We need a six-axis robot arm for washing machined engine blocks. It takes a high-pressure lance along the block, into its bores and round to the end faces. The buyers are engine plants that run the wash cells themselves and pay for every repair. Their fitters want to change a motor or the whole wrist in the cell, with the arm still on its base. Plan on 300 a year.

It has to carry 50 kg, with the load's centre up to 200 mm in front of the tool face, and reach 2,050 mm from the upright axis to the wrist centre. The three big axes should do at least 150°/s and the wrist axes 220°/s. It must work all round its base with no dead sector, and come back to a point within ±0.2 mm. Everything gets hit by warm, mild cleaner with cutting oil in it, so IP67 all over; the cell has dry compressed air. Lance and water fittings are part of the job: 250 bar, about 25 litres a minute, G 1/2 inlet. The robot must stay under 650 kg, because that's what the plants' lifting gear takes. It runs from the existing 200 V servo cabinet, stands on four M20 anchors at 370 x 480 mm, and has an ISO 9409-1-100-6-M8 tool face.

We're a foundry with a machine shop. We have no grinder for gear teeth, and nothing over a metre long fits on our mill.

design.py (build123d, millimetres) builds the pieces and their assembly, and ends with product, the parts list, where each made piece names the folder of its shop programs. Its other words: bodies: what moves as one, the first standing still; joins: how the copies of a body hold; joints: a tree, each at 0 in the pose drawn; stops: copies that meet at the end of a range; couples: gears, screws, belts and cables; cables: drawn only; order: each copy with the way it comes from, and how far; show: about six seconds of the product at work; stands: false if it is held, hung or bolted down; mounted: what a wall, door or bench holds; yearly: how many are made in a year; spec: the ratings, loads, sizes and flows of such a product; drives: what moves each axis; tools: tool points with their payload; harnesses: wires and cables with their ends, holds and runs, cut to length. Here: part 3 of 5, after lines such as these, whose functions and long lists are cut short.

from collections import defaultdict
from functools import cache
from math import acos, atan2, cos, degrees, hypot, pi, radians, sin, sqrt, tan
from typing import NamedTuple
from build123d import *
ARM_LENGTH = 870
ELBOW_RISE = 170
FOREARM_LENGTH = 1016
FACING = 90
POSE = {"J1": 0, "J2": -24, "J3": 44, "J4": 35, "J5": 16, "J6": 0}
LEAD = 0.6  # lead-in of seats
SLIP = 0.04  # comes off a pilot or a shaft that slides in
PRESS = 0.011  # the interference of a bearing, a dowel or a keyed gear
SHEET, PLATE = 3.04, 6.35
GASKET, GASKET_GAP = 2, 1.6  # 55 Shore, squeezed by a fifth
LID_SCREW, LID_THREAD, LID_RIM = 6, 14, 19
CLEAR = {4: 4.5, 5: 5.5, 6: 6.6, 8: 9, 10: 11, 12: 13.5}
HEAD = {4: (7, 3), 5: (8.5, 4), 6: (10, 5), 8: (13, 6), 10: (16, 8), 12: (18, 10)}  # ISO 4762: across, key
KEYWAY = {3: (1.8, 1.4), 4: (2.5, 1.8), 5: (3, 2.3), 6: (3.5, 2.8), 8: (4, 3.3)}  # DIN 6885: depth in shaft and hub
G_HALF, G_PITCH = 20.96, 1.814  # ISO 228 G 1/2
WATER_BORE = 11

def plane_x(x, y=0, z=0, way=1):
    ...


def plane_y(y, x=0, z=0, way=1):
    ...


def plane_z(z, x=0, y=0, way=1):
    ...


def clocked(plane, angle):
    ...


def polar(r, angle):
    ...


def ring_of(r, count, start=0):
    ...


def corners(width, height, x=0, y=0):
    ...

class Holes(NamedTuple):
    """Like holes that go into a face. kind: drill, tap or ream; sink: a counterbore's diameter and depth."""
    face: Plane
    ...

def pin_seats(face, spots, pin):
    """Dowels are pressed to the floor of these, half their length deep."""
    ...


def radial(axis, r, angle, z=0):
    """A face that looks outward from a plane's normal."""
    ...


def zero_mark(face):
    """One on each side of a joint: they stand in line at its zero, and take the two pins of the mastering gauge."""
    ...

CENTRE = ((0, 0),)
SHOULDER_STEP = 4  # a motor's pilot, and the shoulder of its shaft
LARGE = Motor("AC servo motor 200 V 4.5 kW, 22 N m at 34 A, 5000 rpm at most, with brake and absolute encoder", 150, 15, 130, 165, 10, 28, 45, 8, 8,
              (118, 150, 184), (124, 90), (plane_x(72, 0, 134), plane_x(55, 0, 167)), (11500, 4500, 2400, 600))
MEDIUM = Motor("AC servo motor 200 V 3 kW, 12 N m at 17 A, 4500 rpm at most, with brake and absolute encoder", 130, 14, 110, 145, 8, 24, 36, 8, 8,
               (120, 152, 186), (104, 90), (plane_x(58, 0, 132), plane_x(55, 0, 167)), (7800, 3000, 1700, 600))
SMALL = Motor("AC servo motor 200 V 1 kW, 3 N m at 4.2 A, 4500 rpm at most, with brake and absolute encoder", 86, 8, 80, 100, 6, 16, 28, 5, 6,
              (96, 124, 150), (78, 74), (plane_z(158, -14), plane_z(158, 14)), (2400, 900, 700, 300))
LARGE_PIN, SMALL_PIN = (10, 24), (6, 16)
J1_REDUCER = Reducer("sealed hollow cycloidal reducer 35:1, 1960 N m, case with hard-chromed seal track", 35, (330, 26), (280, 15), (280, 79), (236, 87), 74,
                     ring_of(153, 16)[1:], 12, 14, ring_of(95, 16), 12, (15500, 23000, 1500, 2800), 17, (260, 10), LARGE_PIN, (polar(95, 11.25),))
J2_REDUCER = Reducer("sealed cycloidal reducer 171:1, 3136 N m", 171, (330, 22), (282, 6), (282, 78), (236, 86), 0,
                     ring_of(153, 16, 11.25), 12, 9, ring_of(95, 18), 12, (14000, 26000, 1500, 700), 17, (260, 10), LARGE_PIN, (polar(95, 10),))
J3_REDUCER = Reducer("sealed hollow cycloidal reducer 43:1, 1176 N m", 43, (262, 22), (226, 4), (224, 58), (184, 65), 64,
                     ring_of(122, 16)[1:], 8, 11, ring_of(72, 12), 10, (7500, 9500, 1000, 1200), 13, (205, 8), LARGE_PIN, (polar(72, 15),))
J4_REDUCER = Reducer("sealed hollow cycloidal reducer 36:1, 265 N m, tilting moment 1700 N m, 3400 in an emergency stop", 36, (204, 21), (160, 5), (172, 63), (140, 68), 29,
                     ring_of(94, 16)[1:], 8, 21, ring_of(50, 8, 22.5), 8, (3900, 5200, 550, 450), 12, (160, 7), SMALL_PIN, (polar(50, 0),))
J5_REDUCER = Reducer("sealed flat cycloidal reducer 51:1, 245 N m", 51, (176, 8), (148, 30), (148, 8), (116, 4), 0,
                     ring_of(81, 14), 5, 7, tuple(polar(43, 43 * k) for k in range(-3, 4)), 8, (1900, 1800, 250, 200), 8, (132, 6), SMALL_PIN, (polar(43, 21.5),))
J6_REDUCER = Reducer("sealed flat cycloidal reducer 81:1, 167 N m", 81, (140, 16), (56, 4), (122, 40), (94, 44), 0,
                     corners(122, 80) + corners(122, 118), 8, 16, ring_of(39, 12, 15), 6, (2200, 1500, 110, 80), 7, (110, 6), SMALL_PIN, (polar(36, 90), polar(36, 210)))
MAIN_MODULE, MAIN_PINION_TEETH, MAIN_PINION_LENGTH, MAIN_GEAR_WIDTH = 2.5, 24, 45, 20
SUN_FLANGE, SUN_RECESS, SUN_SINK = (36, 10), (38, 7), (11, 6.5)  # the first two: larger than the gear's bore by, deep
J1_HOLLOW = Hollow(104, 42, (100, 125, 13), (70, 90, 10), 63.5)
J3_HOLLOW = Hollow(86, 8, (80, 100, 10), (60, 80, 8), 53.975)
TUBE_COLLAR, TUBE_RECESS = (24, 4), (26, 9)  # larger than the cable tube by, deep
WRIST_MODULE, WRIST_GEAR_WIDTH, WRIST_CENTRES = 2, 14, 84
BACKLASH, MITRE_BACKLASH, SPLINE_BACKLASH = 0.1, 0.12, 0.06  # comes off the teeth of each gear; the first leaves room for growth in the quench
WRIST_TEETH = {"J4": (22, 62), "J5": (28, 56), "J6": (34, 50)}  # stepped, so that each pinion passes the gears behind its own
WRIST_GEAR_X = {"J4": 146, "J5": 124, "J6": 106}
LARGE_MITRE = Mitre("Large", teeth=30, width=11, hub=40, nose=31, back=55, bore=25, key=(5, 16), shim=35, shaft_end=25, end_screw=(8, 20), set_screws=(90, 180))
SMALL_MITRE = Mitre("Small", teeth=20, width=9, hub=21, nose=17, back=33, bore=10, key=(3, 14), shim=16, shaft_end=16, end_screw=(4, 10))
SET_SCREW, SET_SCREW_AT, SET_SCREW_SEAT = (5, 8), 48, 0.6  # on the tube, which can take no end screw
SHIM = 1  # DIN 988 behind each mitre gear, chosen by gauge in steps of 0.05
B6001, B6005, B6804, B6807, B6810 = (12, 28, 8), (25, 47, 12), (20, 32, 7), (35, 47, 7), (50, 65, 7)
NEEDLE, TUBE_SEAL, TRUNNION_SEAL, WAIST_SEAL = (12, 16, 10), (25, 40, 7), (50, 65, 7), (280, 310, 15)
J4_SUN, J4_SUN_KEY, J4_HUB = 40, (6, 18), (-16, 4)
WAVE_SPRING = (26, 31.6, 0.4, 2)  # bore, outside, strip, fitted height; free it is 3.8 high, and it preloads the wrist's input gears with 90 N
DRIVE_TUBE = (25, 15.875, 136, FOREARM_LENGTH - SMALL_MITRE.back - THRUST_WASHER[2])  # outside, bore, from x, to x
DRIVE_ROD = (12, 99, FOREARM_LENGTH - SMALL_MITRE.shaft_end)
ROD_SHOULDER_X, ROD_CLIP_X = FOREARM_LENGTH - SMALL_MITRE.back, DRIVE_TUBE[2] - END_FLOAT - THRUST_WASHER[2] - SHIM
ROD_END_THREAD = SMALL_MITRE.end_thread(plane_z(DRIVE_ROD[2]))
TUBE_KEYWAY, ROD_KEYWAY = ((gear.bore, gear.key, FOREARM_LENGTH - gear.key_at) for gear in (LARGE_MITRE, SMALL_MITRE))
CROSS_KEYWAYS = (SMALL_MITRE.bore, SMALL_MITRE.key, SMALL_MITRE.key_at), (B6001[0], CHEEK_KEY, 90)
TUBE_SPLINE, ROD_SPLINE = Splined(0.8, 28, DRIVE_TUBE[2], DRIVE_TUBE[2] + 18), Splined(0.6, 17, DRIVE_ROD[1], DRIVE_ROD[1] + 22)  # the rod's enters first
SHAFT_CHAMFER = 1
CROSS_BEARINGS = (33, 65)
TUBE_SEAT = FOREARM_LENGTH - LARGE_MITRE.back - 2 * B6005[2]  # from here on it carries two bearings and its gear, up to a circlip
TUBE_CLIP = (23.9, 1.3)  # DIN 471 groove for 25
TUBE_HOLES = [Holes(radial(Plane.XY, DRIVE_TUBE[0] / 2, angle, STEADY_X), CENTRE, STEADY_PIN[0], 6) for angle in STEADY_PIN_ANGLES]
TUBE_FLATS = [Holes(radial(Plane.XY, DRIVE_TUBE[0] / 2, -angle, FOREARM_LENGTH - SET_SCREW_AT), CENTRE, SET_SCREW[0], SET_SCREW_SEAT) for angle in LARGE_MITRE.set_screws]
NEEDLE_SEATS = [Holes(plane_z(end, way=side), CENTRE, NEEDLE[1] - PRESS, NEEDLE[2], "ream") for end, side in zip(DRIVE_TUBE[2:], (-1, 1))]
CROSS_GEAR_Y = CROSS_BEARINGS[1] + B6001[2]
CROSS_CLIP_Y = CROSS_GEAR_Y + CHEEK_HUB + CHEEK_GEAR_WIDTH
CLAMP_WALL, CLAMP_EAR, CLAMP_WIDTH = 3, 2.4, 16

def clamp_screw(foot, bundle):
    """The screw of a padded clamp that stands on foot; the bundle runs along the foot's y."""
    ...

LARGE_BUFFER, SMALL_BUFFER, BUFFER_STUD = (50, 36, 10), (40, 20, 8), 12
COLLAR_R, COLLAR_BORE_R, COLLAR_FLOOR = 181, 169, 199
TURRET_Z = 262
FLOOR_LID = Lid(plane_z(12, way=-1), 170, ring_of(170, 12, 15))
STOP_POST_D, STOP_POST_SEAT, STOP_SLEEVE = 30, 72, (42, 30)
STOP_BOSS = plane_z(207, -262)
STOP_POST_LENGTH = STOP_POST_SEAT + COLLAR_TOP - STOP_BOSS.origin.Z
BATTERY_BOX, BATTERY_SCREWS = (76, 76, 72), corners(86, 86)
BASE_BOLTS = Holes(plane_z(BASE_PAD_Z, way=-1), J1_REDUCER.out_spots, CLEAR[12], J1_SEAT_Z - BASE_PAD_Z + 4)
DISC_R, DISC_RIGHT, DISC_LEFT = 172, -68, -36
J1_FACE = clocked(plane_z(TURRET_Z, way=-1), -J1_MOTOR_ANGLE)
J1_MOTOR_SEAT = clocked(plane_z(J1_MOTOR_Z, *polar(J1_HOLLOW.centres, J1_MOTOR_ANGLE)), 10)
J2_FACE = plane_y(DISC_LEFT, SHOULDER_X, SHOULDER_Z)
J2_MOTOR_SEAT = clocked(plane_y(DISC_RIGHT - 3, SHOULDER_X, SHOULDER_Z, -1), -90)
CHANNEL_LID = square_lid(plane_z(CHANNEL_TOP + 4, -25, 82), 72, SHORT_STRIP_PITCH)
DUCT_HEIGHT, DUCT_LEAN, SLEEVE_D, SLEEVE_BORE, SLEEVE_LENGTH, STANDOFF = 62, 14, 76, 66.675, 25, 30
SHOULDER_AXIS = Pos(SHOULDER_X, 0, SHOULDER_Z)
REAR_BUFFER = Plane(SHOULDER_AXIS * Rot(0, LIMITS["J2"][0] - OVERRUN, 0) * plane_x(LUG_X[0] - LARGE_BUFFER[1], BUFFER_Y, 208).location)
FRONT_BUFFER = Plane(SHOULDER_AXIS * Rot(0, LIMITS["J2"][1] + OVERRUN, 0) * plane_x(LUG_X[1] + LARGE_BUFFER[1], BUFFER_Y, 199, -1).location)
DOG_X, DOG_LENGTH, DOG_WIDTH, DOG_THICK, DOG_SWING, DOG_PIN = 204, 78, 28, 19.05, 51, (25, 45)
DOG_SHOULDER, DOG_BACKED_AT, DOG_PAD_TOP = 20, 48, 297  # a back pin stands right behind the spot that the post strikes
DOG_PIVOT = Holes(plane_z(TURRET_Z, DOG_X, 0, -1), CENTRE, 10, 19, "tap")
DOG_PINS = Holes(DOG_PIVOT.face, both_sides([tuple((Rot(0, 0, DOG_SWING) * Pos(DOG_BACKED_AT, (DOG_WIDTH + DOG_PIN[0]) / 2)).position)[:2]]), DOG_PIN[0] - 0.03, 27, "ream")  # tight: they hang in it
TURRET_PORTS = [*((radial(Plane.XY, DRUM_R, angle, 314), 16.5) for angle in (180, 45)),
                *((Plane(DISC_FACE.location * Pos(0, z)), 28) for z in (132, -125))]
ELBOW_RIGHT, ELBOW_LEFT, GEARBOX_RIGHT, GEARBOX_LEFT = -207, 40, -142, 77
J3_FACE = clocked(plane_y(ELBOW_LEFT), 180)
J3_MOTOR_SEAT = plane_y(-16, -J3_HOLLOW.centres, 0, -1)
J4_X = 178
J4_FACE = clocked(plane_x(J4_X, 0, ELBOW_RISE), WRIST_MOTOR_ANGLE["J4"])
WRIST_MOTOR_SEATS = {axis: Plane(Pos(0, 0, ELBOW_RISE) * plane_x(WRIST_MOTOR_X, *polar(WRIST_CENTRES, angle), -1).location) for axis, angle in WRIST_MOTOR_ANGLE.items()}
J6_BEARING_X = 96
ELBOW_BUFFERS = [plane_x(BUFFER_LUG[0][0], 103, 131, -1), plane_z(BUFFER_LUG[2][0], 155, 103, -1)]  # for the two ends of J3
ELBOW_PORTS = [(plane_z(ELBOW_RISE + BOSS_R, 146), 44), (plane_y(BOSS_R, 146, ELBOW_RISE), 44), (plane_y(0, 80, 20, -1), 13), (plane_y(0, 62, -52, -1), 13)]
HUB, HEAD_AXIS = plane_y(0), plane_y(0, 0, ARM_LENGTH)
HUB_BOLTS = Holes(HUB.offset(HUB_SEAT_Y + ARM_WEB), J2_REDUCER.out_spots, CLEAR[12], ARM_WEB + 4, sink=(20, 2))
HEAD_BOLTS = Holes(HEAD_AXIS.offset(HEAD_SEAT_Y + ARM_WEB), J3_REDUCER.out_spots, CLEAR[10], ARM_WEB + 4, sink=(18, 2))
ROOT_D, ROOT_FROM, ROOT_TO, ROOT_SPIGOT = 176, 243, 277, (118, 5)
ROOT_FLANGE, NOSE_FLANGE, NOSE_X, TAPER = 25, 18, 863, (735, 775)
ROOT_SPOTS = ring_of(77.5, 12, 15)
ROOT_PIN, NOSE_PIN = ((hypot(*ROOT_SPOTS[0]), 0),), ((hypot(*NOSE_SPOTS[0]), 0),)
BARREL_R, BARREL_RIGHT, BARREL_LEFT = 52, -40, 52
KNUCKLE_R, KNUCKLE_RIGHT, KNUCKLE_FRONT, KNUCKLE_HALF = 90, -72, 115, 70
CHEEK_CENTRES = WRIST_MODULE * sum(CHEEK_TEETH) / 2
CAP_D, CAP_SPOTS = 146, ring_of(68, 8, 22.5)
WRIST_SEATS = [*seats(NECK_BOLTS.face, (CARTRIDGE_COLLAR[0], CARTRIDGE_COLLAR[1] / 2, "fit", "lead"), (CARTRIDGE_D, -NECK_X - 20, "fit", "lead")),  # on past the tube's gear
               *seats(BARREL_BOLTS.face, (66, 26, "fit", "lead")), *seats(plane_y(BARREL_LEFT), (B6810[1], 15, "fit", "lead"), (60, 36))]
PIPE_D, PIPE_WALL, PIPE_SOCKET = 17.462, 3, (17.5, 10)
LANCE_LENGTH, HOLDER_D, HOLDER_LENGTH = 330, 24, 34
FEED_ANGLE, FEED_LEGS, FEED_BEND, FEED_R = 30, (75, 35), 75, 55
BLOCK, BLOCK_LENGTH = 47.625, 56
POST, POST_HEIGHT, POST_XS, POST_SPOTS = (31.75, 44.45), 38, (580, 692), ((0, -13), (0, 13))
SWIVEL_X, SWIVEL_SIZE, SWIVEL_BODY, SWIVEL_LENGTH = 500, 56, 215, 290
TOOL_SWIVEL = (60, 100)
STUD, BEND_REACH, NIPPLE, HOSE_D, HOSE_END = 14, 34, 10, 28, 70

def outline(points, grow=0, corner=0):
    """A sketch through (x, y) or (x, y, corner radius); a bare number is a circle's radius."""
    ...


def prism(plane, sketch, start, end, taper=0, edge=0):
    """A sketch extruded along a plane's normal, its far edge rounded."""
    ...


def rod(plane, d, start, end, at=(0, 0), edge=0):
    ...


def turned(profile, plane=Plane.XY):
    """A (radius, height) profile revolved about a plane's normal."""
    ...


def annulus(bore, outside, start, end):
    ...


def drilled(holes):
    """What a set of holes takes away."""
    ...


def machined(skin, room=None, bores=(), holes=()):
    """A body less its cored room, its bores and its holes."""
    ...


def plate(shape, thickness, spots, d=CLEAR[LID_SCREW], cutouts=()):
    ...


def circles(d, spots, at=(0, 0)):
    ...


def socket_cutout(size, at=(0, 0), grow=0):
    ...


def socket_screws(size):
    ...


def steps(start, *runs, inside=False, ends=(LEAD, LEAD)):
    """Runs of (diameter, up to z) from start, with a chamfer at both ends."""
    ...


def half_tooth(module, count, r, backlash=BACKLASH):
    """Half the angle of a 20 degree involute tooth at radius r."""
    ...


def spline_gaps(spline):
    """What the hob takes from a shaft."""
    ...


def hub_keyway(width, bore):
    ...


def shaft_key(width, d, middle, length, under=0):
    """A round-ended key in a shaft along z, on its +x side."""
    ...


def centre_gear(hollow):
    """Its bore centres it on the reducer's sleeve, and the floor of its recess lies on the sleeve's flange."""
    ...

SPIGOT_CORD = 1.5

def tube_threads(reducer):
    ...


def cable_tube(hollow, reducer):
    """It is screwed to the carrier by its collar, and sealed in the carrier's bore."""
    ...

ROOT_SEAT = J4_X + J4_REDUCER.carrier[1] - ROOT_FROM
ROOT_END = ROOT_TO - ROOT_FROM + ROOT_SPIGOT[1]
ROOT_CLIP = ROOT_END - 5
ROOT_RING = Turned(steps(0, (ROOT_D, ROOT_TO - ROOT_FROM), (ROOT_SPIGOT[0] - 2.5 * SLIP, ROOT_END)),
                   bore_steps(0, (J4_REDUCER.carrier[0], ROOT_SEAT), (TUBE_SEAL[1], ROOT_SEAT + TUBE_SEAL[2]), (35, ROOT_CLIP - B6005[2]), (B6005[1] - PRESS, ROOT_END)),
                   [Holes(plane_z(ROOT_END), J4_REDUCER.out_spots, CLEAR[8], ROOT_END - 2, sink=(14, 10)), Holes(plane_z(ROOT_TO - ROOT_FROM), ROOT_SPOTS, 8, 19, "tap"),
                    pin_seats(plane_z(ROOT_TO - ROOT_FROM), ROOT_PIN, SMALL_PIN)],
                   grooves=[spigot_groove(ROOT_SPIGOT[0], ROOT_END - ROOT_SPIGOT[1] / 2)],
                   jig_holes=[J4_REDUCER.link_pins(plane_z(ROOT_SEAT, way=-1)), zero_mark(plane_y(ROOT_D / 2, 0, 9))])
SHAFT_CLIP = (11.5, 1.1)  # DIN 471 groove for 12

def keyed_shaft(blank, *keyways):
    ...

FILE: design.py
def splined_shaft(spline, d, *runs):
    """A long shaft, chamfered at both ends; runs go on from its splined neck."""
    (r, start), *neck = spline.neck(d)
    front = steps(neck[-1][1], *runs, ends=(0, SHAFT_CHAMFER + runs[-1][0] / 2 - r))[2:]
    with BuildPart() as part:
        add(turned(((0, start), (r - SHAFT_CHAMFER, start), (r, start + SHAFT_CHAMFER), *neck, *front, (0, front[-1][1]))))
        add(spline_gaps(spline), mode=Mode.SUBTRACT)
    return part.part

def make_drive_tube():
    outside, bore, start, end = DRIVE_TUBE
    tube = built(splined_shaft(TUBE_SPLINE, outside, (outside, TUBE_SEAT), (outside + PRESS, end)),
                 less=[rod(Plane.XY, bore, start, end), annulus(TUBE_CLIP[0], 30, TUBE_SEAT - TUBE_CLIP[1], TUBE_SEAT)])
    return machined(keyed_shaft(tube, TUBE_KEYWAY), holes=NEEDLE_SEATS + TUBE_HOLES + TUBE_FLATS)


def make_drive_rod():
    d, _, end = DRIVE_ROD
    shaft = built(splined_shaft(ROD_SPLINE, d, (d, ROD_SHOULDER_X), (SMALL_MITRE.bore, end)), less=[annulus(SHAFT_CLIP[0], 20, ROD_CLIP_X - SHAFT_CLIP[1], ROD_CLIP_X)])
    return machined(keyed_shaft(shaft, ROD_KEYWAY), holes=[ROD_END_THREAD])


# ================================================================ washing gear
def water_port(face, depth):
    return [Holes(face, CENTRE, G_HALF, STUD + 1, "tap", fine=G_PITCH), Holes(face, CENTRE, WATER_BORE + 1, depth)]


BLOCK_PORT_Z = 22  # the crossing of a block's passages, above its foot
INLET_BLOCK_HOLES = [*water_port(plane_z(BLOCK_LENGTH), BLOCK_LENGTH - BLOCK_PORT_Z + 13), water_port(plane_x(BLOCK / 2, 0, BLOCK_PORT_Z), 0)[0]]
FEED_BLOCK_HOLES = [Holes(plane_z(BLOCK_LENGTH), CENTRE, WATER_BORE + 1, BLOCK_LENGTH - BLOCK_PORT_Z + 13, sink=PIPE_SOCKET), INLET_BLOCK_HOLES[-1]]
POST_HOLES = [Holes(plane_z(POST_HEIGHT), POST_SPOTS, CLEAR[6], POST_HEIGHT + 1)]
FEED_END = Pos(FEED_R, 0, FEED_LEGS[0]) * Rot(0, FEED_BEND, 0) * Pos(-FEED_R, 0, FEED_LEGS[1])


def make_inlet_block():
    return machined(prism(Plane.XY, outline(corners(BLOCK, BLOCK)), 0, BLOCK_LENGTH), holes=INLET_BLOCK_HOLES)


def make_feed_block():
    return machined(prism(Plane.XY, outline(corners(BLOCK, BLOCK)), 0, BLOCK_LENGTH), holes=FEED_BLOCK_HOLES)


def make_swivel_post():
    return machined(prism(Plane.XY, outline(corners(*POST)), 0, POST_HEIGHT), holes=POST_HOLES)


def make_lance():
    return annulus(PIPE_D - 2 * PIPE_WALL, PIPE_D, 0, LANCE_LENGTH)


def make_feed_pipe():
    with BuildPart() as part:
        with BuildLine(Plane.XZ) as path:
            leg = Line((0, 0), (0, FEED_LEGS[0]))
            bend = CenterArc((FEED_R, FEED_LEGS[0]), FEED_R, 180, -FEED_BEND)
            PolarLine(bend @ 1, FEED_LEGS[1], 90 - FEED_BEND)
        with BuildSketch():
            Circle(PIPE_D / 2)
            Circle(PIPE_D / 2 - PIPE_WALL, mode=Mode.SUBTRACT)
        sweep(path=path.line)
    return part.part


# ================================================================ bought parts
def hexagon(across, start, end, plane=Plane.XY):
    return prism(plane, outline(ring_of(across / sqrt(3), 6)), start, end)


def built(*solids, less=()):
    with BuildPart() as part:
        for solid in solids:
            add(solid)
        for solid in less:
            add(solid, mode=Mode.SUBTRACT)
    return part.part


def make_screw(d, length):
    head, key = HEAD[d]
    return built(turned(((0, -length), *steps(-length, (d, 0), (head, d)), (0, d))), less=[hexagon(key, 0.45 * d, d)])


def make_dowel(d, length):
    return turned(((0, 0), *steps(0, (d + PRESS, length)), (0, length)))


def make_key(width, length):
    return shaft_key(width, 0, 0, length)


def make_plug():
    return built(rod(Plane.XY, 10, -8, 0), less=[hexagon(5, -4, 0)])


def make_o_ring(bore, cord):
    with BuildPart() as part:
        Torus((bore + cord) / 2, cord / 2)
    return part.part


def o_ring_groove(bore, cord, z, way=1):
    return annulus(bore - 0.4 * cord, bore + 2.4 * cord, z, z + way * 0.8 * cord)


def make_lip_seal(bore, outside, width):
    """DIN 3760 AS, unfitted: the lip is 0.6 under its shaft and the rim 0.3 over its bore. Its open side is up, its dirt lip down."""
    r, h = bore / 2 - 0.3, (outside - bore) / 2 + 0.45
    section = ((0.25, 0), (1, 0), (1, 1), (0.75, 1), (0.75, 0.3), (0.4, 0.3), (0.4, 0.9), (0.2, 0.9), (0, 0.72), (0, 0.66), (0.25, 0.3), (0.02, 0.1), (0.02, 0.04))
    return turned([(r + a * h, b * width) for a, b in section])


def raceway(bore, outside, width, play=0):
    """The inner ring with the track of its balls."""
    r, h = bore / 2, (outside - bore) / 2
    land, track = r + 0.32 * h + play, r + 0.6 * h + play
    return [(land, 0), (land, 0.3 * width - play), (track, 0.3 * width - play), (track, 0.7 * width + play), (land, 0.7 * width + play), (land, width)]


def make_inner_ring(bore, outside, width):
    return turned([(bore / 2, 0), *raceway(bore, outside, width), (bore / 2, width)])


def make_outer_ring(bore, outside, width):
    track, land = raceway(bore, outside, width, 0.03), outside / 2 - 0.15 * (outside - bore)
    shield = [(land, 0), (land, 0.3), (track[0][0], 0.3)]
    return turned([(outside / 2, 0), *shield, *track[1:-1], *((r, width - z) for r, z in shield[::-1]), (outside / 2, width)])


NEEDLE_BEARING_BORE = 12  # shaft diameter, inside the needles
NEEDLE_BEARING_OD = 16  # outside diameter, once pressed in
NEEDLE_BEARING_L = 10  # width
NEEDLE_BEARING_NEEDLE = 1.5  # needle diameter
NEEDLE_BEARING_N = 22  # needles
NEEDLE_BEARING_WALL = 0.5  # cup wall


def make_needle_bearing_cup():
    with BuildPart() as cup:
        Cylinder(NEEDLE_BEARING_OD / 2, NEEDLE_BEARING_L)
        fillet(cup.edges().filter_by(GeomType.CIRCLE), 0.8 * NEEDLE_BEARING_WALL)  # drawn and rolled over
        Cylinder(NEEDLE_BEARING_OD / 2 - NEEDLE_BEARING_WALL, NEEDLE_BEARING_L - 2 * NEEDLE_BEARING_WALL, mode=Mode.SUBTRACT)
        Cylinder(NEEDLE_BEARING_BORE / 2 + 0.2 * NEEDLE_BEARING_NEEDLE, NEEDLE_BEARING_L, mode=Mode.SUBTRACT)  # the lips keep the cage in
    return Pos(0, 0, NEEDLE_BEARING_L / 2) * cup.part


def make_needle_bearing_needles():
    middle, room = (NEEDLE_BEARING_BORE + NEEDLE_BEARING_NEEDLE) / 2, NEEDLE_BEARING_L - 2 * NEEDLE_BEARING_WALL
    with BuildPart() as needles:
        Cylinder(middle + 0.25 * NEEDLE_BEARING_NEEDLE, room - 0.2)  # the cage
        Cylinder(middle - 0.2 * NEEDLE_BEARING_NEEDLE, room, mode=Mode.SUBTRACT)
        with PolarLocations(middle, NEEDLE_BEARING_N):
            Cylinder(NEEDLE_BEARING_NEEDLE / 2 - 0.01, room - 0.4 * NEEDLE_BEARING_NEEDLE - 0.6)
    return Pos(0, 0, NEEDLE_BEARING_L / 2) * needles.part


def make_circlip(bore, outside, thickness):
    return built(annulus(bore, outside, 0, thickness), less=[prism(Plane.XY, outline(((0, 0), polar(outside, 170), polar(outside, 190))), 0, thickness)])


def motor_o_ring(motor):
    return motor.pilot + 2, 1.5


def make_stator(motor):
    end, core = motor.stack[0], 0.55 * motor.face
    with BuildPart() as part:
        with BuildSketch():
            Rectangle(motor.face, motor.face)
            Circle(motor.circle / 2 + motor.screw + 1, mode=Mode.INTERSECT)
            add(circles(CLEAR[motor.screw], motor.spots), mode=Mode.SUBTRACT)
        extrude(amount=motor.flange)
        with BuildSketch(Plane.XY.offset(motor.flange)):
            RegularPolygon(motor.face / 2 - 1.5, 8, major_radius=False, rotation=22.5)
        extrude(amount=end - motor.flange)
        add(turned(((0, -SHOULDER_STEP), *steps(-SHOULDER_STEP, (motor.pilot - SLIP, 1)), (0, 1))))
        add(o_ring_groove(*motor_o_ring(motor), 0), mode=Mode.SUBTRACT)
        add(rod(Plane.XY, motor.shaft + 6.06, -SHOULDER_STEP, end), mode=Mode.SUBTRACT)
        add(rod(Plane.XY, core + 1.5, 19.9, end - 13.9), mode=Mode.SUBTRACT)
    return part.part


def make_rotor(motor):
    tip, end = -motor.shaft_length, motor.stack[0]
    shaft = steps(tip, (motor.shaft, -SHOULDER_STEP), (motor.shaft + 6, 20), (0.55 * motor.face, end - 14), (motor.shaft + 6, end + 4),
                  (motor.cans[0] - 22, end + 9), (10, motor.stack[1] + 12))  # magnet core, brake disc, encoder stub
    return built(turned(((0, tip), *shaft, (0, shaft[-1][1]))), shaft_key(motor.key, motor.shaft, (tip - SHOULDER_STEP) / 2, motor.shaft_length - 8),
                 less=[rod(Plane.XY, motor.end_screw, tip, tip + 20)])


def socket_stub(mouth, d):
    return built(rod(mouth, d, -14, 0))


def make_brake(motor):
    start, end, _ = motor.stack
    socket = [socket_stub(motor.sockets[0], 30 if motor is LARGE else 22)] if motor is not SMALL else []
    return built(rod(Plane.XY, motor.cans[0], start, end), *socket, less=[rod(Plane.XY, motor.cans[0] - 20, start, start + 9.3), rod(Plane.XY, 12, start, end)])


def make_encoder(motor):
    _, start, end = motor.stack
    socket = [socket_stub(motor.sockets[0], 19)] if motor is SMALL else []
    return built(rod(Plane.XY, motor.cans[1], start, end, edge=5), socket_stub(motor.sockets[1], 14), *socket, less=[rod(Plane.XY, 10.1, start, start + 13)])


def output_seal(reducer):
    """The outer face of the seal in the case's mouth, looking in."""
    return plane_z(-reducer.pilot[1]) if reducer is J5_REDUCER else plane_z(reducer.body[1], way=-1)


def main_bearing(reducer):
    """Bore, outside and width of the angular-contact pair, and where each ring starts."""
    d, width, behind_seal = reducer.carrier[0], reducer.ring, output_seal(reducer).offset(reducer.seal[1] + 1.5).origin.Z
    first = 7 if reducer is J6_REDUCER else 3 - reducer.pilot[1]
    return (d - width, d + width + 2, width), (behind_seal, reducer.carrier[1] - width - 2) if reducer is J5_REDUCER else (first, behind_seal - width)


def bearing_rooms(reducer, play):
    (bore, outside, width), starts = main_bearing(reducer)
    return [annulus(bore - 2 * play, outside, z - play, z + width + play) for z in starts]


def make_main_bearing(reducer):
    bore, outside, width = main_bearing(reducer)[0]
    return annulus(bore, outside, 0, width)


def case_o_ring(reducer):
    return reducer.pilot[0] + 2, 2


def carrier_o_ring(reducer):
    return reducer.carrier[0] - 7, 2


CASE_PLUGS = {J4_REDUCER: (-33.75, 32), J6_REDUCER: (144, 24)}  # the maker's grease plugs: angle, height


def make_case(reducer):
    """The pin ring, with its flange."""
    (across, thick), (pilot, depth), d = reducer.flange, reducer.pilot, reducer.case_screw
    flange = outline(corners(across, across), corner=10) if reducer is J6_REDUCER else outline(across / 2)
    sink = (HEAD[d][0] + 1, thick - reducer.case_grip) if thick > reducer.case_grip else ()
    with BuildPart() as part:
        add(prism(Plane.XY, flange, 0, thick))
        add(turned(((0, -depth), *steps(-depth, (pilot - SLIP, 1), (reducer.body[0], reducer.body[1])), (0, reducer.body[1]))))
        add(rod(Plane.XY, reducer.carrier[0] + 2, 3 if reducer is J6_REDUCER else -depth, 200), mode=Mode.SUBTRACT)
        add(rod(Plane.XY, 26, -depth, 5), mode=Mode.SUBTRACT)
        add([*bearing_rooms(reducer, 0), o_ring_groove(*case_o_ring(reducer), 0)], mode=Mode.SUBTRACT)
        add(rod(output_seal(reducer), reducer.seal[0], 0, reducer.seal[1]), mode=Mode.SUBTRACT)
        if reducer in CASE_PLUGS:
            add(hexagon(10, -1, 2.5, radial(Plane.XY, reducer.body[0] / 2, *CASE_PLUGS[reducer])))
        if reducer is J6_REDUCER:
            add(drilled(zero_mark(plane_y(reducer.body[0] / 2, 0, 26))), mode=Mode.SUBTRACT)
        add(drilled(Holes(plane_z(thick), reducer.case_spots, CLEAR[d], thick, sink=sink)), mode=Mode.SUBTRACT)
        if reducer is J5_REDUCER:
            add([*drilled(CAP_THREADS), o_ring_groove(*CAP_O_RING, thick, -1)], mode=Mode.SUBTRACT)
    return part.part


CAP_THREADS = Holes(plane_z(J5_REDUCER.flange[1]), CAP_SPOTS, 4, 8, "tap")
CAP_O_RING, BARREL_O_RING = (122, 1.5), (98, 1.5)  # the second lies outside the carrier's screws
J5_CARRIER_FACE = KNUCKLE_RIGHT - BARREL_RIGHT
J5_CARRIER_BOLTS = Holes(plane_z(J5_REDUCER.carrier[1]), J5_REDUCER.out_spots, CLEAR[8], 40, sink=(14, 11))


def carrier_threads(reducer):
    link = Holes(plane_z(reducer.carrier[1]), reducer.out_spots, reducer.out_screw, 2 * reducer.out_screw, "tap")
    return [link, tube_threads(reducer)] if reducer in (J1_REDUCER, J3_REDUCER) else [link]


def carrier_pins(reducer):
    if reducer is J5_REDUCER:
        return pin_seats(plane_z(J5_CARRIER_FACE, way=-1), tuple((x, -y) for x, y in reducer.pin_spots), reducer.pin)
    return pin_seats(plane_z(reducer.carrier[1]), reducer.pin_spots, reducer.pin)


HOLLOWS = {J1_REDUCER: J1_HOLLOW, J3_REDUCER: J3_HOLLOW}
INPUT_MITRES = {J5_REDUCER: (LARGE_MITRE, KNUCKLE_RIGHT), J6_REDUCER: (SMALL_MITRE, CHEEK_CENTRES - KNUCKLE_FRONT)}  # the gear, and the z of its apex


def input_sizes(reducer):
    """The input member: the seat of its gear (diameter, from z, to z) and the diameter of its journal."""
    if hollow := HOLLOWS.get(reducer):
        return (hollow.bearing[0] + PRESS, 2 - hollow.seal_top, -hollow.gear_top), hollow.bearing[0] + 8
    if reducer in INPUT_MITRES:
        gear, apex = INPUT_MITRES[reducer]
        return (gear.bore, apex + gear.shaft_end, apex + gear.back), 32 if gear is LARGE_MITRE else 20
    return {J2_REDUCER: ((44, DISC_RIGHT - 3 - DISC_LEFT + SHOULDER_STEP, -10), 42), J4_REDUCER: ((J4_SUN + PRESS, *J4_HUB), 48)}[reducer]


def input_threads(reducer):
    """For the screws that hold the gear."""
    if reducer in INPUT_MITRES:
        gear, apex = INPUT_MITRES[reducer]
        return [gear.end_thread(plane_z(apex + gear.shaft_end, way=-1))]
    return [HOLLOWS[reducer].gear_threads] if reducer in HOLLOWS else []


def input_journal(reducer, play=0):
    """The journal in the carrier, and the blank of the sun gear that drives the cranks."""
    (_, _, start), d = input_sizes(reducer)
    end = min(34, reducer.carrier[1] - 4)
    return built(rod(Plane.XY, d + 2 * play, start - 20 * bool(play), end + play), rod(Plane.XY, d + 8 + 2 * play, end - 8 - play, end + play))


def make_input(reducer):
    (d, start, end), _ = input_sizes(reducer)
    with BuildPart() as part:
        add(input_journal(reducer))
        add(rod(Plane.XY, d, start, end))
        if hollow := HOLLOWS.get(reducer):
            add(rod(hollow.gear_threads.face, hollow.bearing[0] + SUN_FLANGE[0], -SUN_FLANGE[1], 0))
        if reducer is J4_REDUCER:
            add(shaft_key(J4_SUN_KEY[0], J4_SUN, (start + end) / 2, J4_SUN_KEY[1]))
        if reducer in INPUT_MITRES:  # its key goes in after the shim
            gear, apex = INPUT_MITRES[reducer]
            add(shaft_key(gear.key[0], d, apex + gear.key_at, gear.key[1], PRESS), mode=Mode.SUBTRACT)
        for pattern in input_threads(reducer):
            add(drilled(pattern), mode=Mode.SUBTRACT)
        if reducer.hollow:
            add(rod(Plane.XY, reducer.hollow, start, 100), mode=Mode.SUBTRACT)
        if reducer is J2_REDUCER:  # it takes the motor's shaft
            add(rod(Plane.XY, LARGE.shaft, start, start + LARGE.shaft_length), mode=Mode.SUBTRACT)
            top = LARGE.shaft / 2 + KEYWAY[LARGE.key][1]
            add(prism(Plane.XY, outline(corners(top, LARGE.key, top / 2)), start, start + LARGE.shaft_length), mode=Mode.SUBTRACT)
    return part.part


def make_carrier(reducer):
    """With its cranks and cycloid discs, which are not drawn."""
    d, end = reducer.carrier
    start = {J5_REDUCER: J5_CARRIER_FACE, J6_REDUCER: 4}.get(reducer, -reducer.pilot[1])
    with BuildPart() as part:
        add(turned(((0, start), *steps(start, (d - SLIP, end)), (0, end))))
        if reducer is J5_REDUCER:  # bolted through, to the wrist housing
            add(rod(Plane.XY, WRIST_SEATS[2].d - SLIP, start - 3, start))
            add(rod(Plane.XY, LARGE_MITRE.hub + 4, start - 3, input_sizes(reducer)[0][2] + 1), mode=Mode.SUBTRACT)
            add([*drilled(J5_CARRIER_BOLTS), o_ring_groove(*BARREL_O_RING, start)], mode=Mode.SUBTRACT)
        else:
            add([hole for pattern in carrier_threads(reducer) for hole in drilled(pattern)], mode=Mode.SUBTRACT)
            add(o_ring_groove(*carrier_o_ring(reducer), end, -1), mode=Mode.SUBTRACT)
        if reducer is J4_REDUCER:
            add(rod(Plane.XY, 62, start, J4_HUB[1] + 1), mode=Mode.SUBTRACT)
        if reducer.hollow:
            add(rod(Plane.XY, reducer.hollow, start, end), mode=Mode.SUBTRACT)
        add([*bearing_rooms(reducer, 0.03), input_journal(reducer, 0.04), *drilled(carrier_pins(reducer))], mode=Mode.SUBTRACT)
    return part.part


def make_mitre_gear(gear):
    """Its apex is at the origin."""
    teeth, back, cone = gear.teeth, gear.back - SHIM, gear.cone
    toe = 1 - gear.width / cone

    def heel(height):
        return (cone + height) / sqrt(2), (cone - height) / sqrt(2)

    heights = [WRIST_MODULE * k for k in (-1.25, -0.5, 0.2, 1.05)]
    flank = [(heel(h)[0] / heel(h)[1], sqrt(2) * half_tooth(WRIST_MODULE, teeth * sqrt(2), cone + h, MITRE_BACKLASH)) for h in heights]
    section = [(r, 360 * k / teeth + side * angle) for k in range(teeth) for side in (-1, 1) for r, angle in flank[::-side]]
    tip, root = heel(WRIST_MODULE), heel(-2 * WRIST_MODULE)
    with BuildPart() as part:
        for z in (toe * tip[1] - 1, root[1] + 1):
            with BuildSketch(Plane.XY.offset(z)):
                Polygon(*[polar(r * z, angle) for r, angle in section], align=None)
        loft(ruled=True)  # the slight bow of Zerol teeth is left out
        add(turned(((0, gear.face), (toe * root[0], gear.face), (toe * tip[0], toe * tip[1]), tip, root, (0, root[1]))), mode=Mode.INTERSECT)
        add(turned(((0, root[1]), (gear.hub / 2, root[1]), (gear.hub / 2, back - 2), (gear.nose / 2, back), (0, back))))
        add([rod(Plane.XY, gear.bore, 0, back), hub_keyway(gear.key[0], gear.bore)], mode=Mode.SUBTRACT)
        for pattern in gear.set_threads:
            add(drilled(pattern), mode=Mode.SUBTRACT)
    return part.part


def make_shim(bore, outside):
    return annulus(bore + 0.1, outside, 0, SHIM)


def make_wave_spring():
    """Three waves and a gap, drawn a tenth into each face that it presses."""
    bore, outside, strip, height = WAVE_SPRING
    with BuildPart() as part:
        for angle in range(45, 376, 15):
            with BuildSketch(Plane.XZ.rotated((0, 0, angle))):
                with Locations(((bore + outside) / 4, height / 2 + ((height - strip) / 2 + 0.1) * cos(radians(3 * angle)))):
                    Rectangle((outside - bore) / 2, strip)
        loft(ruled=True)
    return part.part


def make_stop_sleeve():
    return annulus(STOP_POST_D - 0.6, STOP_SLEEVE[0], -STOP_SLEEVE[1], 0)


END_WASHERS = {8: ("Medium", 30), 6: ("Small", 22), 4: ("Mitre", 16)}  # by their screw: size, outside


def make_end_washer(screw):
    return annulus(screw + 0.4, END_WASHERS[screw][1], 0, screw // 2)


def make_set_screw(d, length):
    return built(turned(((0, -length), *steps(-length, (d, 0), ends=(LEAD, 0.3)), (0, 0))), less=[hexagon(d / 2, -0.6 * d, 0)])


def make_spring_pin(d, length):
    return built(annulus(0.6 * d, d + 0.04, 0, length), less=[prism(Plane.XY, outline(corners(d, 0.1 * d, d / 2)), 0, length)])


def make_buffer(d, height, stud):
    return built(rod(Plane.XY, d, 0, height, edge=4), rod(Plane.XY, stud, -BUFFER_STUD, 0))


def make_dog_screw():
    top = DOG_SHOULDER + 9
    return built(turned(((0, -16), *steps(-16, (10, 0), (12 - SLIP, DOG_SHOULDER), (18, top)), (0, top))), less=[hexagon(6, top - 5, top)])


def make_clamp(bundle):
    r, (screw,) = bundle / 2 + CLAMP_WALL, clamp_screw(Plane.XY, bundle).spots
    ear = plate(outline(corners(screw[0] + 7, CLAMP_WIDTH, (screw[0] + 7) / 2)), CLAMP_EAR, [screw])
    return built(ear, rod(plane_y(0, 0, r), 2 * r, -CLAMP_WIDTH / 2, CLAMP_WIDTH / 2), less=[rod(plane_y(0, 0, r), bundle, -CLAMP_WIDTH, CLAMP_WIDTH)])


def make_standoff():
    return built(hexagon(10, 0, STANDOFF), rod(Plane.XY, 6, -6, 0), less=[rod(Plane.XY, 6, STANDOFF - 12, STANDOFF)])


def make_panel_socket(size, hood=False):
    """A bulkhead housing with its crimp insert and two locking levers; the spare one wears a hood with a blanked, slanted entry."""
    with BuildPart() as part:
        add(plate(outline(corners(size + 10, 44), corner=4), 4, socket_screws(size), CLEAR[4]))
        add(prism(Plane.XY, outline(corners(size - 10, 43), corner=5), 4, 28))
        add(prism(Plane.XY, socket_cutout(size, grow=-1), -18, 0))
        for side in (-1, 1):
            add(prism(Plane.XY, outline(corners(20, 52, side * (size / 2 - 20)), corner=3), 14, 40 if hood else 26))
        if hood:
            add(prism(Plane.XY, outline(corners(size - 9, 46), corner=5), 28, 36))
            add(prism(Plane.XY, outline(corners(size - 11, 43), corner=8), 36, 80, 2, 5))
            add(rod(Plane((0, 0, 44), z_dir=(2, 0, 1)), 34, 0, size / 2 + 5, edge=1))
        else:
            add(prism(Plane.XY, outline(corners(size - 18, 35), corner=2), 12, 28), mode=Mode.SUBTRACT)
    return part.part


def make_battery_box():
    width, height, depth = BATTERY_BOX
    return built(plate(outline(corners(96, 96), corner=5), 4, BATTERY_SCREWS, CLEAR[4]), prism(Plane.XY, outline(corners(width, height), corner=10), 8 - depth, 8),
                 less=[prism(Plane.XY, circles(33.4, corners(35, 35)), -53.5, 8), rod(Plane.XY, 4, -2, 8)])


def make_battery_lid():
    return plate(outline(corners(*BATTERY_BOX[:2]), corner=10), 4, CENTRE, CLEAR[4])


def make_cell():
    return built(rod(Plane.XY, 33, 0, 60), rod(Plane.XY, 9, 60, 61.5))  # IEC LR20


def make_purge_fitting():
    return built(rod(Plane.XY, 10, -6, 0), hexagon(14, 0, 7), rod(Plane.XY, 13, 7, 20), less=[rod(Plane.XY, 6, -6, 20)])


def make_purge_valve():
    return built(rod(Plane.XY, 10, -6, 0), hexagon(22, 0, 16), rod(Plane.XY, 16, 16, 34), rod(Plane.XY, 22, 34, 48, edge=3), less=[rod(Plane.XY, 6, -6, 30)])


def fitting(*solids, length):
    """A straight water fitting with a G 1/2 stud below and a G 1/2 port at its far end."""
    return built(*solids, rod(Plane.XY, G_HALF, -STUD, 0), less=[rod(Plane.XY, WATER_BORE, -STUD, length), rod(Plane.XY, G_HALF, length - STUD - 1, length)])


SWIVEL_HOLES = Holes(plane_y(-SWIVEL_SIZE / 2, way=-1), tuple((y, x - SWIVEL_X) for x in POST_XS for _, y in POST_SPOTS), CLEAR[6], SWIVEL_SIZE)


def make_arm_swivel():
    body = fitting(prism(Plane.XY, outline(corners(SWIVEL_SIZE, SWIVEL_SIZE), corner=10), 0, SWIVEL_BODY, edge=3), rod(Plane.XY, 44, SWIVEL_BODY, SWIVEL_BODY + 12),
                   rod(Plane.XY, 62, SWIVEL_BODY + 12, SWIVEL_LENGTH - 20, edge=6), hexagon(41, SWIVEL_LENGTH - 20, SWIVEL_LENGTH), length=SWIVEL_LENGTH)
    return machined(body, holes=[SWIVEL_HOLES])


def make_tool_swivel():
    d, length = TOOL_SWIVEL
    return built(hexagon(32, 0, 12), rod(Plane.XY, d, 12, length - 12, edge=6), hexagon(36, length - 12, length), rod(Plane.XY, G_HALF, -STUD, length + STUD),
                 less=[rod(Plane.XY, WATER_BORE, -STUD, length + STUD)])


BEND_OUTLET = plane_x(BEND_REACH, 0, BEND_REACH)


def make_hose_elbow():
    return built(rod(Plane.XY, G_HALF, -STUD, 0), hexagon(30, 0, 10), rod(Plane.XY, 28, 10, BEND_REACH + 14, edge=8), rod(BEND_OUTLET, 26, -BEND_REACH, 0),
                 rod(BEND_OUTLET, G_HALF, 0, STUD), less=[rod(Plane.XY, WATER_BORE + 1, -STUD, BEND_REACH + 6), rod(BEND_OUTLET, WATER_BORE, -BEND_REACH, STUD)])


def make_hose_nipple():
    return built(rod(Plane.XY, G_HALF, -STUD, NIPPLE + STUD), hexagon(27, 0, NIPPLE), less=[rod(Plane.XY, WATER_BORE, -STUD, NIPPLE + STUD)])


def make_hose_end():
    return built(hexagon(30, 0, 21), rod(Plane.XY, 20, 21, 27), rod(Plane.XY, HOSE_D + 4, 27, HOSE_END, edge=2),
                 less=[rod(Plane.XY, G_HALF, 0, STUD), rod(Plane.XY, WATER_BORE, 0, HOSE_END)])


def make_nozzle():
    return built(rod(Plane.XY, 10, -8, 0), hexagon(13, 0, 8), rod(Plane.XY, 10, 8, 40, edge=2), less=[rod(Plane.XY, 5, -8, 34), rod(Plane.XY, 1.7, 34, 40)])


# ================================================================ where everything goes, in the order of assembly
BASE = Rot(0, 0, FACING)
TURRET = BASE * Rot(0, 0, POSE["J1"])
ARM = TURRET * SHOULDER_AXIS * Rot(0, POSE["J2"], 0)
ELBOW = ARM * Pos(0, 0, ARM_LENGTH) * Rot(0, POSE["J3"], 0)
FOREARM = ELBOW * Pos(0, 0, ELBOW_RISE) * Rot(POSE["J4"], 0, 0)
WRIST = FOREARM * Pos(FOREARM_LENGTH, 0, 0)
KNUCKLE = WRIST * Rot(0, POSE["J5"], 0)
FLANGE = KNUCKLE * Rot(POSE["J6"], 0, 0)
FLIP = Rot(180, 0, 0)
PLACES, BODIES, JOINS, STANDARD = defaultdict(list), defaultdict(list, base=[]), [], {}


def on(link, plane):
    return link * plane.location


def up(z):
    return Pos(0, 0, z)


def point(place, *at):
    return [round(v, 3) for v in (place * Pos(*at or (0, 0, 0))).position]


def way(place, *along):
    return [round(v, 6) for v in (place * Pos(*along or (0, 0, 1))).position - place.position]


def fit(piece, body, *places):
    """Sets copies of a piece on a body, and gives their names."""
    names = [f"{piece}-{len(PLACES[piece]) + k + 1}" for k in range(len(places))]
    PLACES[piece] += places
    BODIES[body] += names
    return names


def put(names, place, travel=60):
    """A step: the copies come down the z axis of a place, or up it if travel is negative."""
    return [{"put": names, "from": way(place, 0, 0, 1 if travel > 0 else -1), "travel": abs(travel)}]


def led_in(names, place, *moves):
    """A step of several straight moves, given from the place outward."""
    return [{"put": names, "path": [way(place, *move) for move in moves]}]


def group(name, order, place, travel):
    return [{"group": name, "steps": order}, *put(["@" + name], place, travel)]


def first(names):
    return [{"put": names}]


def joined(names, other, how="press"):
    JOINS.extend([name, other, how] for name in names)
    return names


def standard(piece, entry, maker, *sizes):
    """A catalogue part that comes in several sizes."""
    STANDARD[piece] = entry, maker, sizes
    return piece


def screws(body, face, spots, d, length, grip=0, from_side=False):
    """M4, M6 and M8 x 20 are stainless, the rest 12.9 in black zinc flake. All come with a locking and sealing coat on the thread."""
    look = {"material": "stainless steel 316", "finish": "#55585a steel"} if d in (4, 6) or (d, length) == (8, 20) else {"finish": "blackened steel"}
    piece = standard(f"Screw M{d}x{length}", {"bought": f"ISO4762 M{d}x{length}", **look}, make_screw, d, length)
    names = fit(piece, body, *[face * Pos(*spot, grip) for spot in spots])
    if from_side:
        return [step for name, spot in zip(names, spots) for step in led_in([name], face, (0, 0, length + 2), (*spot, 0))]
    return put(names, face, length + 2)


def washer_strips(piece, face, count):
    places = [face * Rot(0, 0, 360 * k / count) for k in range(count)]
    return [step for place in places for step in led_in(fit(piece, "forearm", place), place, (0, 0, 3), (*polar(100, 180 / count), 0))]


def dowels(body, face, spots, d, length, depth, into):
    piece = standard(f"Dowel {d}x{length}", {"bought": f"hardened dowel pin ISO 8734 C1, {d} m6 x {length}", "material": "stainless steel 420", "finish": "ground steel"}, make_dowel, d, length)
    return put(joined(fit(piece, body, *[face * Pos(*spot, -depth) for spot in spots]), into), face, length)


def link_dowels(body, face, spots, pin, into):
    return dowels(body, face, spots, *pin, pin[1] / 2, into)


def rubber(name):
    return {"bought": name, "material": "rubber FKM", "finish": "black rubber"}


def o_ring(body, face, bore, cord):
    """In a groove that lies above the face."""
    piece = standard(f"O ring {bore}x{cord}", rubber(f"ORING {bore}x{cord}"), make_o_ring, bore, cord)
    return put(fit(piece, body, face * up(0.4 * cord)), face, -100)


def spigot_rings(body, place, piece, side=1, cord=SPIGOT_CORD):
    """O-rings are stretched over a spigot into its grooves, from its upper or lower end."""
    return [step for d, start, end in piece.grooves for step in o_ring(body, place * up((start + end) / 2) * Rot(90 + 90 * side, 0, 0) * up(-0.4 * cord), int(d), cord)]


def lip_seal(body, place, sizes, into, travel):
    name = "{} x {} x {}".format(*sizes)
    piece = standard("Lip seal " + name.replace(" ", ""), rubber(f"rotary shaft seal {name}, type AS with dirt lip, FKM, stainless spring"), make_lip_seal, *sizes)
    return put(joined(fit(piece, body, place), into), place, travel)


def bearing(inner_body, outer_body, place, sizes, travel, shaft=None, housing=None):
    name = "{} x {} x {}".format(*sizes)
    entry = {"bought": f"sealed ball bearing {name}", "material": "bearing steel 100Cr6", "finish": "ground steel"}
    inner = fit(standard(f"Bearing {name.replace(' ', '')} inner", entry, make_inner_ring, *sizes), inner_body, place)
    outer = fit(standard(f"Bearing {name.replace(' ', '')} outer", entry, make_outer_ring, *sizes), outer_body, place)
    for ring, seat in ((inner, shaft), (outer, housing)):
        if seat:
            joined(ring, seat)
    return put(inner + outer, place, travel)


def key_step(body, shaft, keyway, into, recessed=False):
    d, key, middle = keyway
    entry = {"bought": f"parallel key DIN6885 A {key[0]} x {key[0]} x {key[1]}", "material": "steel C45", "finish": "bright steel"}
    names = fit(standard("Key {}x{}".format(*key), entry, make_key, *key), body, shaft * Pos(d / 2, 0, middle))
    return led_in(joined(names, into), shaft, *[(key[0] - 1, 0, 0), (0, 0, -45)] if recessed else [(45, 0, 0)])


def shim(body, place, *sizes):
    entry = {"bought": "shim ring DIN 988 {} x {} x {}".format(*sizes, SHIM), "material": "spring steel", "finish": "bright steel"}
    return put(fit(standard("Shim {}x{}".format(*sizes), entry, make_shim, *sizes), body, place), place, -40)


def end_screw(body, face, d, length):
    """A screw and washer on the end of a shaft draw its gear up to the shoulder."""
    return put(fit(f"{END_WASHERS[d][0]} end washer", body, face), face) + screws(body, face, CENTRE, d, length, d // 2)


def mitre_gear(gear, body, apex, shaft):
    """The shim that sets its mounting distance, its key, the gear, and the screws that hold it there."""
    order = shim(body, apex * up(gear.back - SHIM), gear.bore, gear.shim) + key_step(body, apex, (gear.bore, gear.key, gear.key_at), shaft, "reducer" in shaft)
    order += put(fit(f"{gear.size} mitre gear", body, apex), apex, -40)
    if shaft != "Drive tube-1":
        return order + end_screw(body, apex * up(gear.face) * FLIP, *gear.end_screw)
    screw = standard("Set screw M{}x{}".format(*SET_SCREW), {"bought": "ISO4026 M{}x{}".format(*SET_SCREW), "finish": "blackened steel"}, make_set_screw, *SET_SCREW)
    heads = [on(apex, face) for face in gear.set_faces(gear.bore / 2 - SET_SCREW_SEAT + SET_SCREW[1])]
    return order + [step for head in heads for step in put(fit(screw, body, head), head, 12)]


def plugs(body, faces):
    return [step for face in faces for step in put(fit("Grease plug", body, face), face, 12)]


CLAMP_WAYS = {"base": (BASE, (0, 0, -4), (0, 60, 0), (0, 0, -90)),  # over the ledge of the floor plate
              "tub": (TURRET, (0, 0, 40), (50, 0, 0), (0, -250, 0)),  # between the two motors
              "channel": (TURRET, (0, 0, 62), (-200, 0, 0))}  # through the hatch


def clamp(hold, body, foot, bundle):
    entry = {"bought": f"padded cable clamp {bundle} mm, rubber-lined steel, M6", "material": "stainless steel 304", "finish": "zinc steel", "grams": bundle}
    names = fit(standard(f"Cable clamp {bundle}", entry, make_clamp, bundle), body, foot)
    order = put(names, foot, 6) + screws(body, foot, clamp_screw(Plane.XY, bundle).spots, 6, 12, CLAMP_EAR)
    led = 2 if hold == "tub" else int(hold in CLAMP_WAYS)  # in the tub its screw takes the same way
    return [moved for step in order[:led] for moved in led_in(step["put"], *CLAMP_WAYS[hold])] + order[led:]


def cover(body, link, lid, gasket, piece, thickness=SHEET, strips=(), length=None):
    face, grip = on(link, lid.face), GASKET_GAP + thickness
    moves = [(0, 0, 4), (-200, 0, 0)] if lid is CHANNEL_LID else [(0, 0, 12 if lid is FLOOR_LID else 200)]
    layers = [(gasket, up((GASKET_GAP - GASKET) / 2)), (piece, up(GASKET_GAP)), *((strip, up(grip) * place) for strip, place in strips)]
    order = [step for layer, place in layers for step in led_in(fit(layer, body, face * place), face, *moves)]
    return order + screws(body, face, lid.screws, LID_SCREW, length or (20 if strips or thickness == PLATE else 16), grip + SHEET * bool(strips))


def frame(name):
    return [(f"{name} strip {end}", Pos()) for end in ("rear", "front")]


def meshed(seat, teeth, gear, gear_teeth):
    """The seat, turned so that a pinion on it meshes with a gear."""
    other = seat.inverse() * gear
    toward, tooth = (degrees(atan2(y, x)) for x, y, _ in (other.position, way(other, 1, 0, 0)))
    return seat * Rot(0, 0, toward + 180 / teeth - (tooth - toward - 180) * gear_teeth / teeth)


def motor_unit(axis, size, motor, body, seat, rotor, pinion_piece=None):
    turning = f"{axis} rotor"
    parts = [name for part in ("stator", "brake", "encoder") for name in fit(f"{size} motor {part}", body, seat)]
    order = first(parts + fit(f"{size} motor rotor", turning, rotor)) + o_ring(body, seat, *motor_o_ring(motor))
    if pinion_piece:
        order += put(fit(pinion_piece, turning, rotor), rotor, -60)
        order += end_screw(turning, rotor * up(-motor.shaft_length - 1) * FLIP, motor.end_screw, 20 if motor is MEDIUM else 16)
    travel = {"J1": 52, "J2": 200, "J3": 220}.get(axis, 80)
    bolts = [step for spot in motor.spots for step in screws(body, seat, [spot], motor.screw, motor.screw_length, motor.flange)]
    if axis in ("J1", "J5"):  # their screws come in along the whole motor
        bolts = [step | {"travel": 200} for step in bolts]
    return group(f"{axis} motor", order, seat, travel) + bolts


def reducer_unit(axis, reducer, case_body, case, carrier_body, carrier, input_body, shaft):
    parts = fit(f"{axis} reducer case", case_body, case) + fit(f"{axis} reducer carrier", carrier_body, carrier) + fit(f"{axis} reducer input", input_body, shaft)
    parts += fit(f"{axis} main bearing", case_body, *[case * up(z) for z in main_bearing(reducer)[1]])
    order = first(parts) + lip_seal(case_body, on(case, output_seal(reducer)), (reducer.carrier[0], *reducer.seal), parts[0], -30) + o_ring(case_body, case, *case_o_ring(reducer))
    order += link_dowels(carrier_body, on(carrier, carrier_pins(reducer).face), carrier_pins(reducer).spots, reducer.pin, parts[1])
    if reducer is J5_REDUCER:
        return order + o_ring(carrier_body, carrier * up(J5_CARRIER_FACE), *BARREL_O_RING) + o_ring(case_body, case * up(reducer.flange[1]) * FLIP, *CAP_O_RING)
    return order + o_ring(carrier_body, carrier * up(reducer.carrier[1]) * FLIP, *carrier_o_ring(reducer))


def case_screws(body, case, reducer, length):
    return screws(body, case, reducer.case_spots, reducer.case_screw, length, reducer.case_grip)


def hollow_joint(axis, reducer, hollow, housing, body, case, carrier_body, carrier, length):
    """Seal, reducer with its centre gear and bearing, and cable tube."""
    sun, shaft = f"{axis} sun", f"{axis} reducer input-1"
    (bolts,), screw = centre_gear(hollow).holes, standard("Gear screw", {"bought": "ISO4762 M6x16", "finish": "blackened steel"}, make_screw, 6, 16)
    unit = reducer_unit(axis, reducer, body, case, carrier_body, carrier, sun, case) + put(fit(f"{axis} gear", sun, case), case, -60)
    unit += put(fit(screw, sun, *[on(case, bolts.face) * Pos(*spot, -SUN_SINK[1]) for spot in bolts.spots]), case, -24)
    unit += bearing(sun, body, case * up(-hollow.bearing_top) * FLIP, hollow.bearing, 30, shaft)
    order = lip_seal(body, case * up(4 - hollow.wall), hollow.seal, housing, 120) + group(f"{axis} reducer", unit, case, 120) + case_screws(body, case, reducer, length)
    tube = first(fit(f"{axis} cable tube", carrier_body, carrier)) + spigot_rings(carrier_body, carrier, cable_tube(hollow, reducer), -1)
    return order + group(f"{axis} tube", tube, carrier, 220) + screws(carrier_body, carrier * up(reducer.carrier[1]), tube_threads(reducer).spots, 4, 10, TUBE_COLLAR[1])


def panel_unit(piece, body, face, spots):
    return put(fit(piece, body, face), face, 80) + screws(body, face, spots, 4, 10, 4)


# ---- J1: the turret is built upside down, and set on the base
J1_CASE, J1_CARRIER = on(TURRET, J1_FACE), on(BASE, plane_z(TURRET_Z, way=-1))

DOG = on(TURRET, DOG_PIVOT.face)
turret_steps = first(fit("Turret", "turret", TURRET)) + hollow_joint("J1", J1_REDUCER, J1_HOLLOW, "Turret-1", "turret", J1_CASE, "base", J1_CARRIER, 35)
turret_steps += dowels("turret", DOG, DOG_PINS.spots, *DOG_PIN, DOG_PINS.depth, "Turret-1")
turret_steps += put(fit("Stop dog", "dog", DOG * up(DOG_SHOULDER - DOG_THICK - 0.1)), DOG) + put(fit("Dog screw", "turret", DOG), DOG)
ORDER = first(fit("Base", "base", BASE)) + lip_seal("base", BASE * up(COLLAR_FLOOR) * FLIP, WAIST_SEAL, "Base-1", -100)
STOP = on(BASE, STOP_BOSS) * up(-STOP_POST_SEAT)
ORDER += put(joined(fit("Stop post", "base", STOP), "Base-1", "glue"), STOP, 70)  # retaining compound
ORDER += put(joined(fit("Stop sleeve", "base", STOP * up(STOP_POST_LENGTH - 1)), "Stop post-1"), STOP, 40)
ORDER += group("turret", turret_steps, BASE, 120) + screws("base", on(BASE, BASE_BOLTS.face), BASE_BOLTS.spots, 12, 50)
ORDER += plugs("turret", [on(TURRET, face) for face, _ in TURRET_PORTS])
SEATS = {"J1": on(TURRET, J1_MOTOR_SEAT), "J2": on(TURRET, J2_MOTOR_SEAT), "J3": on(ELBOW, J3_MOTOR_SEAT), **{axis: on(ELBOW, seat) for axis, seat in WRIST_MOTOR_SEATS.items()}}
ORDER += motor_unit("J1", "Medium", MEDIUM, "turret", SEATS["J1"], meshed(SEATS["J1"], MAIN_PINION_TEETH, J1_CASE, J1_HOLLOW.teeth), "Main pinion")

# ---- J2
J2_CASE, J2_CARRIER = on(TURRET, J2_FACE), on(ARM, plane_y(DISC_LEFT))
ORDER += group("J2 reducer", reducer_unit("J2", J2_REDUCER, "turret", J2_CASE, "arm", J2_CARRIER, "J2 rotor", J2_CASE * Rot(0, 0, 90)), J2_CASE, 220)
ORDER += case_screws("turret", J2_CASE, J2_REDUCER, 30) + motor_unit("J2", "Large", LARGE, "turret", SEATS["J2"], SEATS["J2"])
for pad in (REAR_BUFFER, FRONT_BUFFER):
    ORDER += put(fit("Shoulder buffer", "turret", on(TURRET, pad)), on(TURRET, pad), 20)
ORDER += put(fit("Lower arm", "arm", ARM), J2_CASE, 220) + screws("arm", on(ARM, HUB_BOLTS.face), HUB_BOLTS.spots, 12, 40, -HUB_BOLTS.sink[1])

# ---- J3, and the wrist's input gears
J3_CASE, J3_CARRIER = on(ELBOW, J3_FACE), on(ARM, HEAD_AXIS.offset(ELBOW_LEFT))
J4_CASE, J4_CARRIER = on(ELBOW, J4_FACE), on(FOREARM, plane_x(J4_X))
ROD, TUBE = on(FOREARM, plane_x(0)), on(FOREARM, clocked(plane_x(0), 180))
GEARS = {"J4": J4_CASE * up(WRIST_GEAR_X["J4"] - J4_X), "J5": TUBE * up(WRIST_GEAR_X["J5"]), "J6": ROD * up(WRIST_GEAR_X["J6"])}
elbow_steps = first(fit("Elbow housing", "elbow", ELBOW)) + hollow_joint("J3", J3_REDUCER, J3_HOLLOW, "Elbow housing-1", "elbow", J3_CASE, "arm", J3_CARRIER, 25)
elbow_steps += plugs("elbow", [on(ELBOW, face) for face, _ in ELBOW_PORTS[:2]])
for face, _ in ELBOW_PORTS[2:]:
    elbow_steps += led_in(fit("Grease plug", "elbow", on(ELBOW, face)), ELBOW, (0, -70, 0), -face.origin, (0, -160, 0))
for pad in ELBOW_BUFFERS:
    elbow_steps += put(fit("Elbow buffer", "elbow", on(ELBOW, pad)), on(ELBOW, pad), 14)
ORDER += group("elbow", elbow_steps, J3_CASE, -80) + screws("arm", on(ARM, HEAD_BOLTS.face), HEAD_BOLTS.spots, 10, 35, -HEAD_BOLTS.sink[1])
ORDER += motor_unit("J3", "Medium", MEDIUM, "elbow", SEATS["J3"], meshed(SEATS["J3"], MAIN_PINION_TEETH, J3_CASE, J3_HOLLOW.teeth), "Main pinion")
stack = first(fit("J6 gear", "J6 rod", GEARS["J6"])) + bearing("J6 rod", "elbow", ROD * up(J6_BEARING_X), B6804, -20, "J6 gear-1")
stack += bearing("J6 rod", "J5 tube", GEARS["J5"], B6804, 20, "J6 gear-1") + put(fit("J5 gear", "J5 tube", GEARS["J5"]), ROD)
stack += bearing("J5 tube", "J4 sun", GEARS["J4"] * up(WRIST_GEAR_WIDTH - B6807[2]), B6807, 20, "J5 gear-1")
ORDER += put(fit("Wave spring", "elbow", on(ELBOW, plane_x(J6_BEARING_X - WAVE_SPRING[3], 0, ELBOW_RISE))), ROD, 100) + group("gear stack", stack, ROD, 100)
j4_unit = reducer_unit("J4", J4_REDUCER, "elbow", J4_CASE, "forearm", J4_CARRIER, "J4 sun", J4_CASE) + put(joined(fit("J4 gear", "J4 sun", GEARS["J4"]), "J4 reducer input-1"), ROD, -40)
ORDER += group("J4 reducer", j4_unit, ROD, 60) + case_screws("elbow", J4_CASE, J4_REDUCER, 35)
for axis in ("J5", "J4", "J6"):
    small, large = WRIST_TEETH[axis]
    ORDER += motor_unit(axis, "Small", SMALL, "elbow", SEATS[axis], meshed(SEATS[axis], small, GEARS[axis], large), f"{axis} pinion")

# ---- forearm
RING = ROD * up(ROOT_FROM)
ring_steps = first(fit("Root ring", "forearm", RING)) + lip_seal("forearm", RING * up(ROOT_SEAT + TUBE_SEAL[2]) * FLIP, TUBE_SEAL, "Root ring-1", 20)
ring_steps += spigot_rings("forearm", RING, ROOT_RING) + bearing("J5 tube", "forearm", RING * up(ROOT_CLIP - B6005[2]), B6005, 20, housing="Root ring-1")
ring_steps += put(joined(fit("Bore circlip", "forearm", RING * up(ROOT_CLIP)), "Root ring-1", "snap"), ROD, 20) + link_dowels("forearm", ROD * up(ROOT_TO), ROOT_PIN, SMALL_PIN, "Root ring-1")
ORDER += group("root ring", ring_steps, ROD, 30) + screws("forearm", RING * up(ROOT_END), J4_REDUCER.out_spots, 8, 40, -ROOT_RING.holes[0].sink[1])
ROOT_BACK, NOSE_BACK = ROD * up(ROOT_TO + ROOT_FLANGE), ROD * up(NOSE_X - NOSE_FLANGE) * FLIP
ORDER += put(fit("Forearm", "forearm", FOREARM), ROD) + washer_strips("Root washer", ROOT_BACK, 2)
ORDER += screws("forearm", ROOT_BACK, ROOT_SPOTS, 8, 45, SHEET)


# ---- wrist, built on the bench
def mitre_place(link, apex, back, toward):
    return on(link, Plane(apex, x_dir=toward, z_dir=back))


def cross_unit(body, shaft, sleeve, place):
    """A cross shaft is built into its sleeve on the bench, with bearings, shim and mitre gear."""
    (name,) = fit("Cross shaft", body, shaft)
    order = first([name]) + bearing(body, "knuckle", shaft * up(CROSS_BEARINGS[0]), B6001, -40, name) + put(fit(sleeve, "knuckle", place), place, 80)
    order += bearing(body, "knuckle", shaft * up(CROSS_BEARINGS[1]), B6001, 40, name)
    return order + key_step(body, shaft, CROSS_KEYWAYS[1], name) + mitre_gear(SMALL_MITRE, body, shaft, name)


def cheek_gear_steps(piece, body, shaft):
    return put(fit(piece, body, shaft * up(CROSS_GEAR_Y)), shaft, 30) + put(joined(fit("Shaft circlip", body, shaft * up(CROSS_CLIP_Y)), BODIES[body][0], "snap"), shaft, 10)
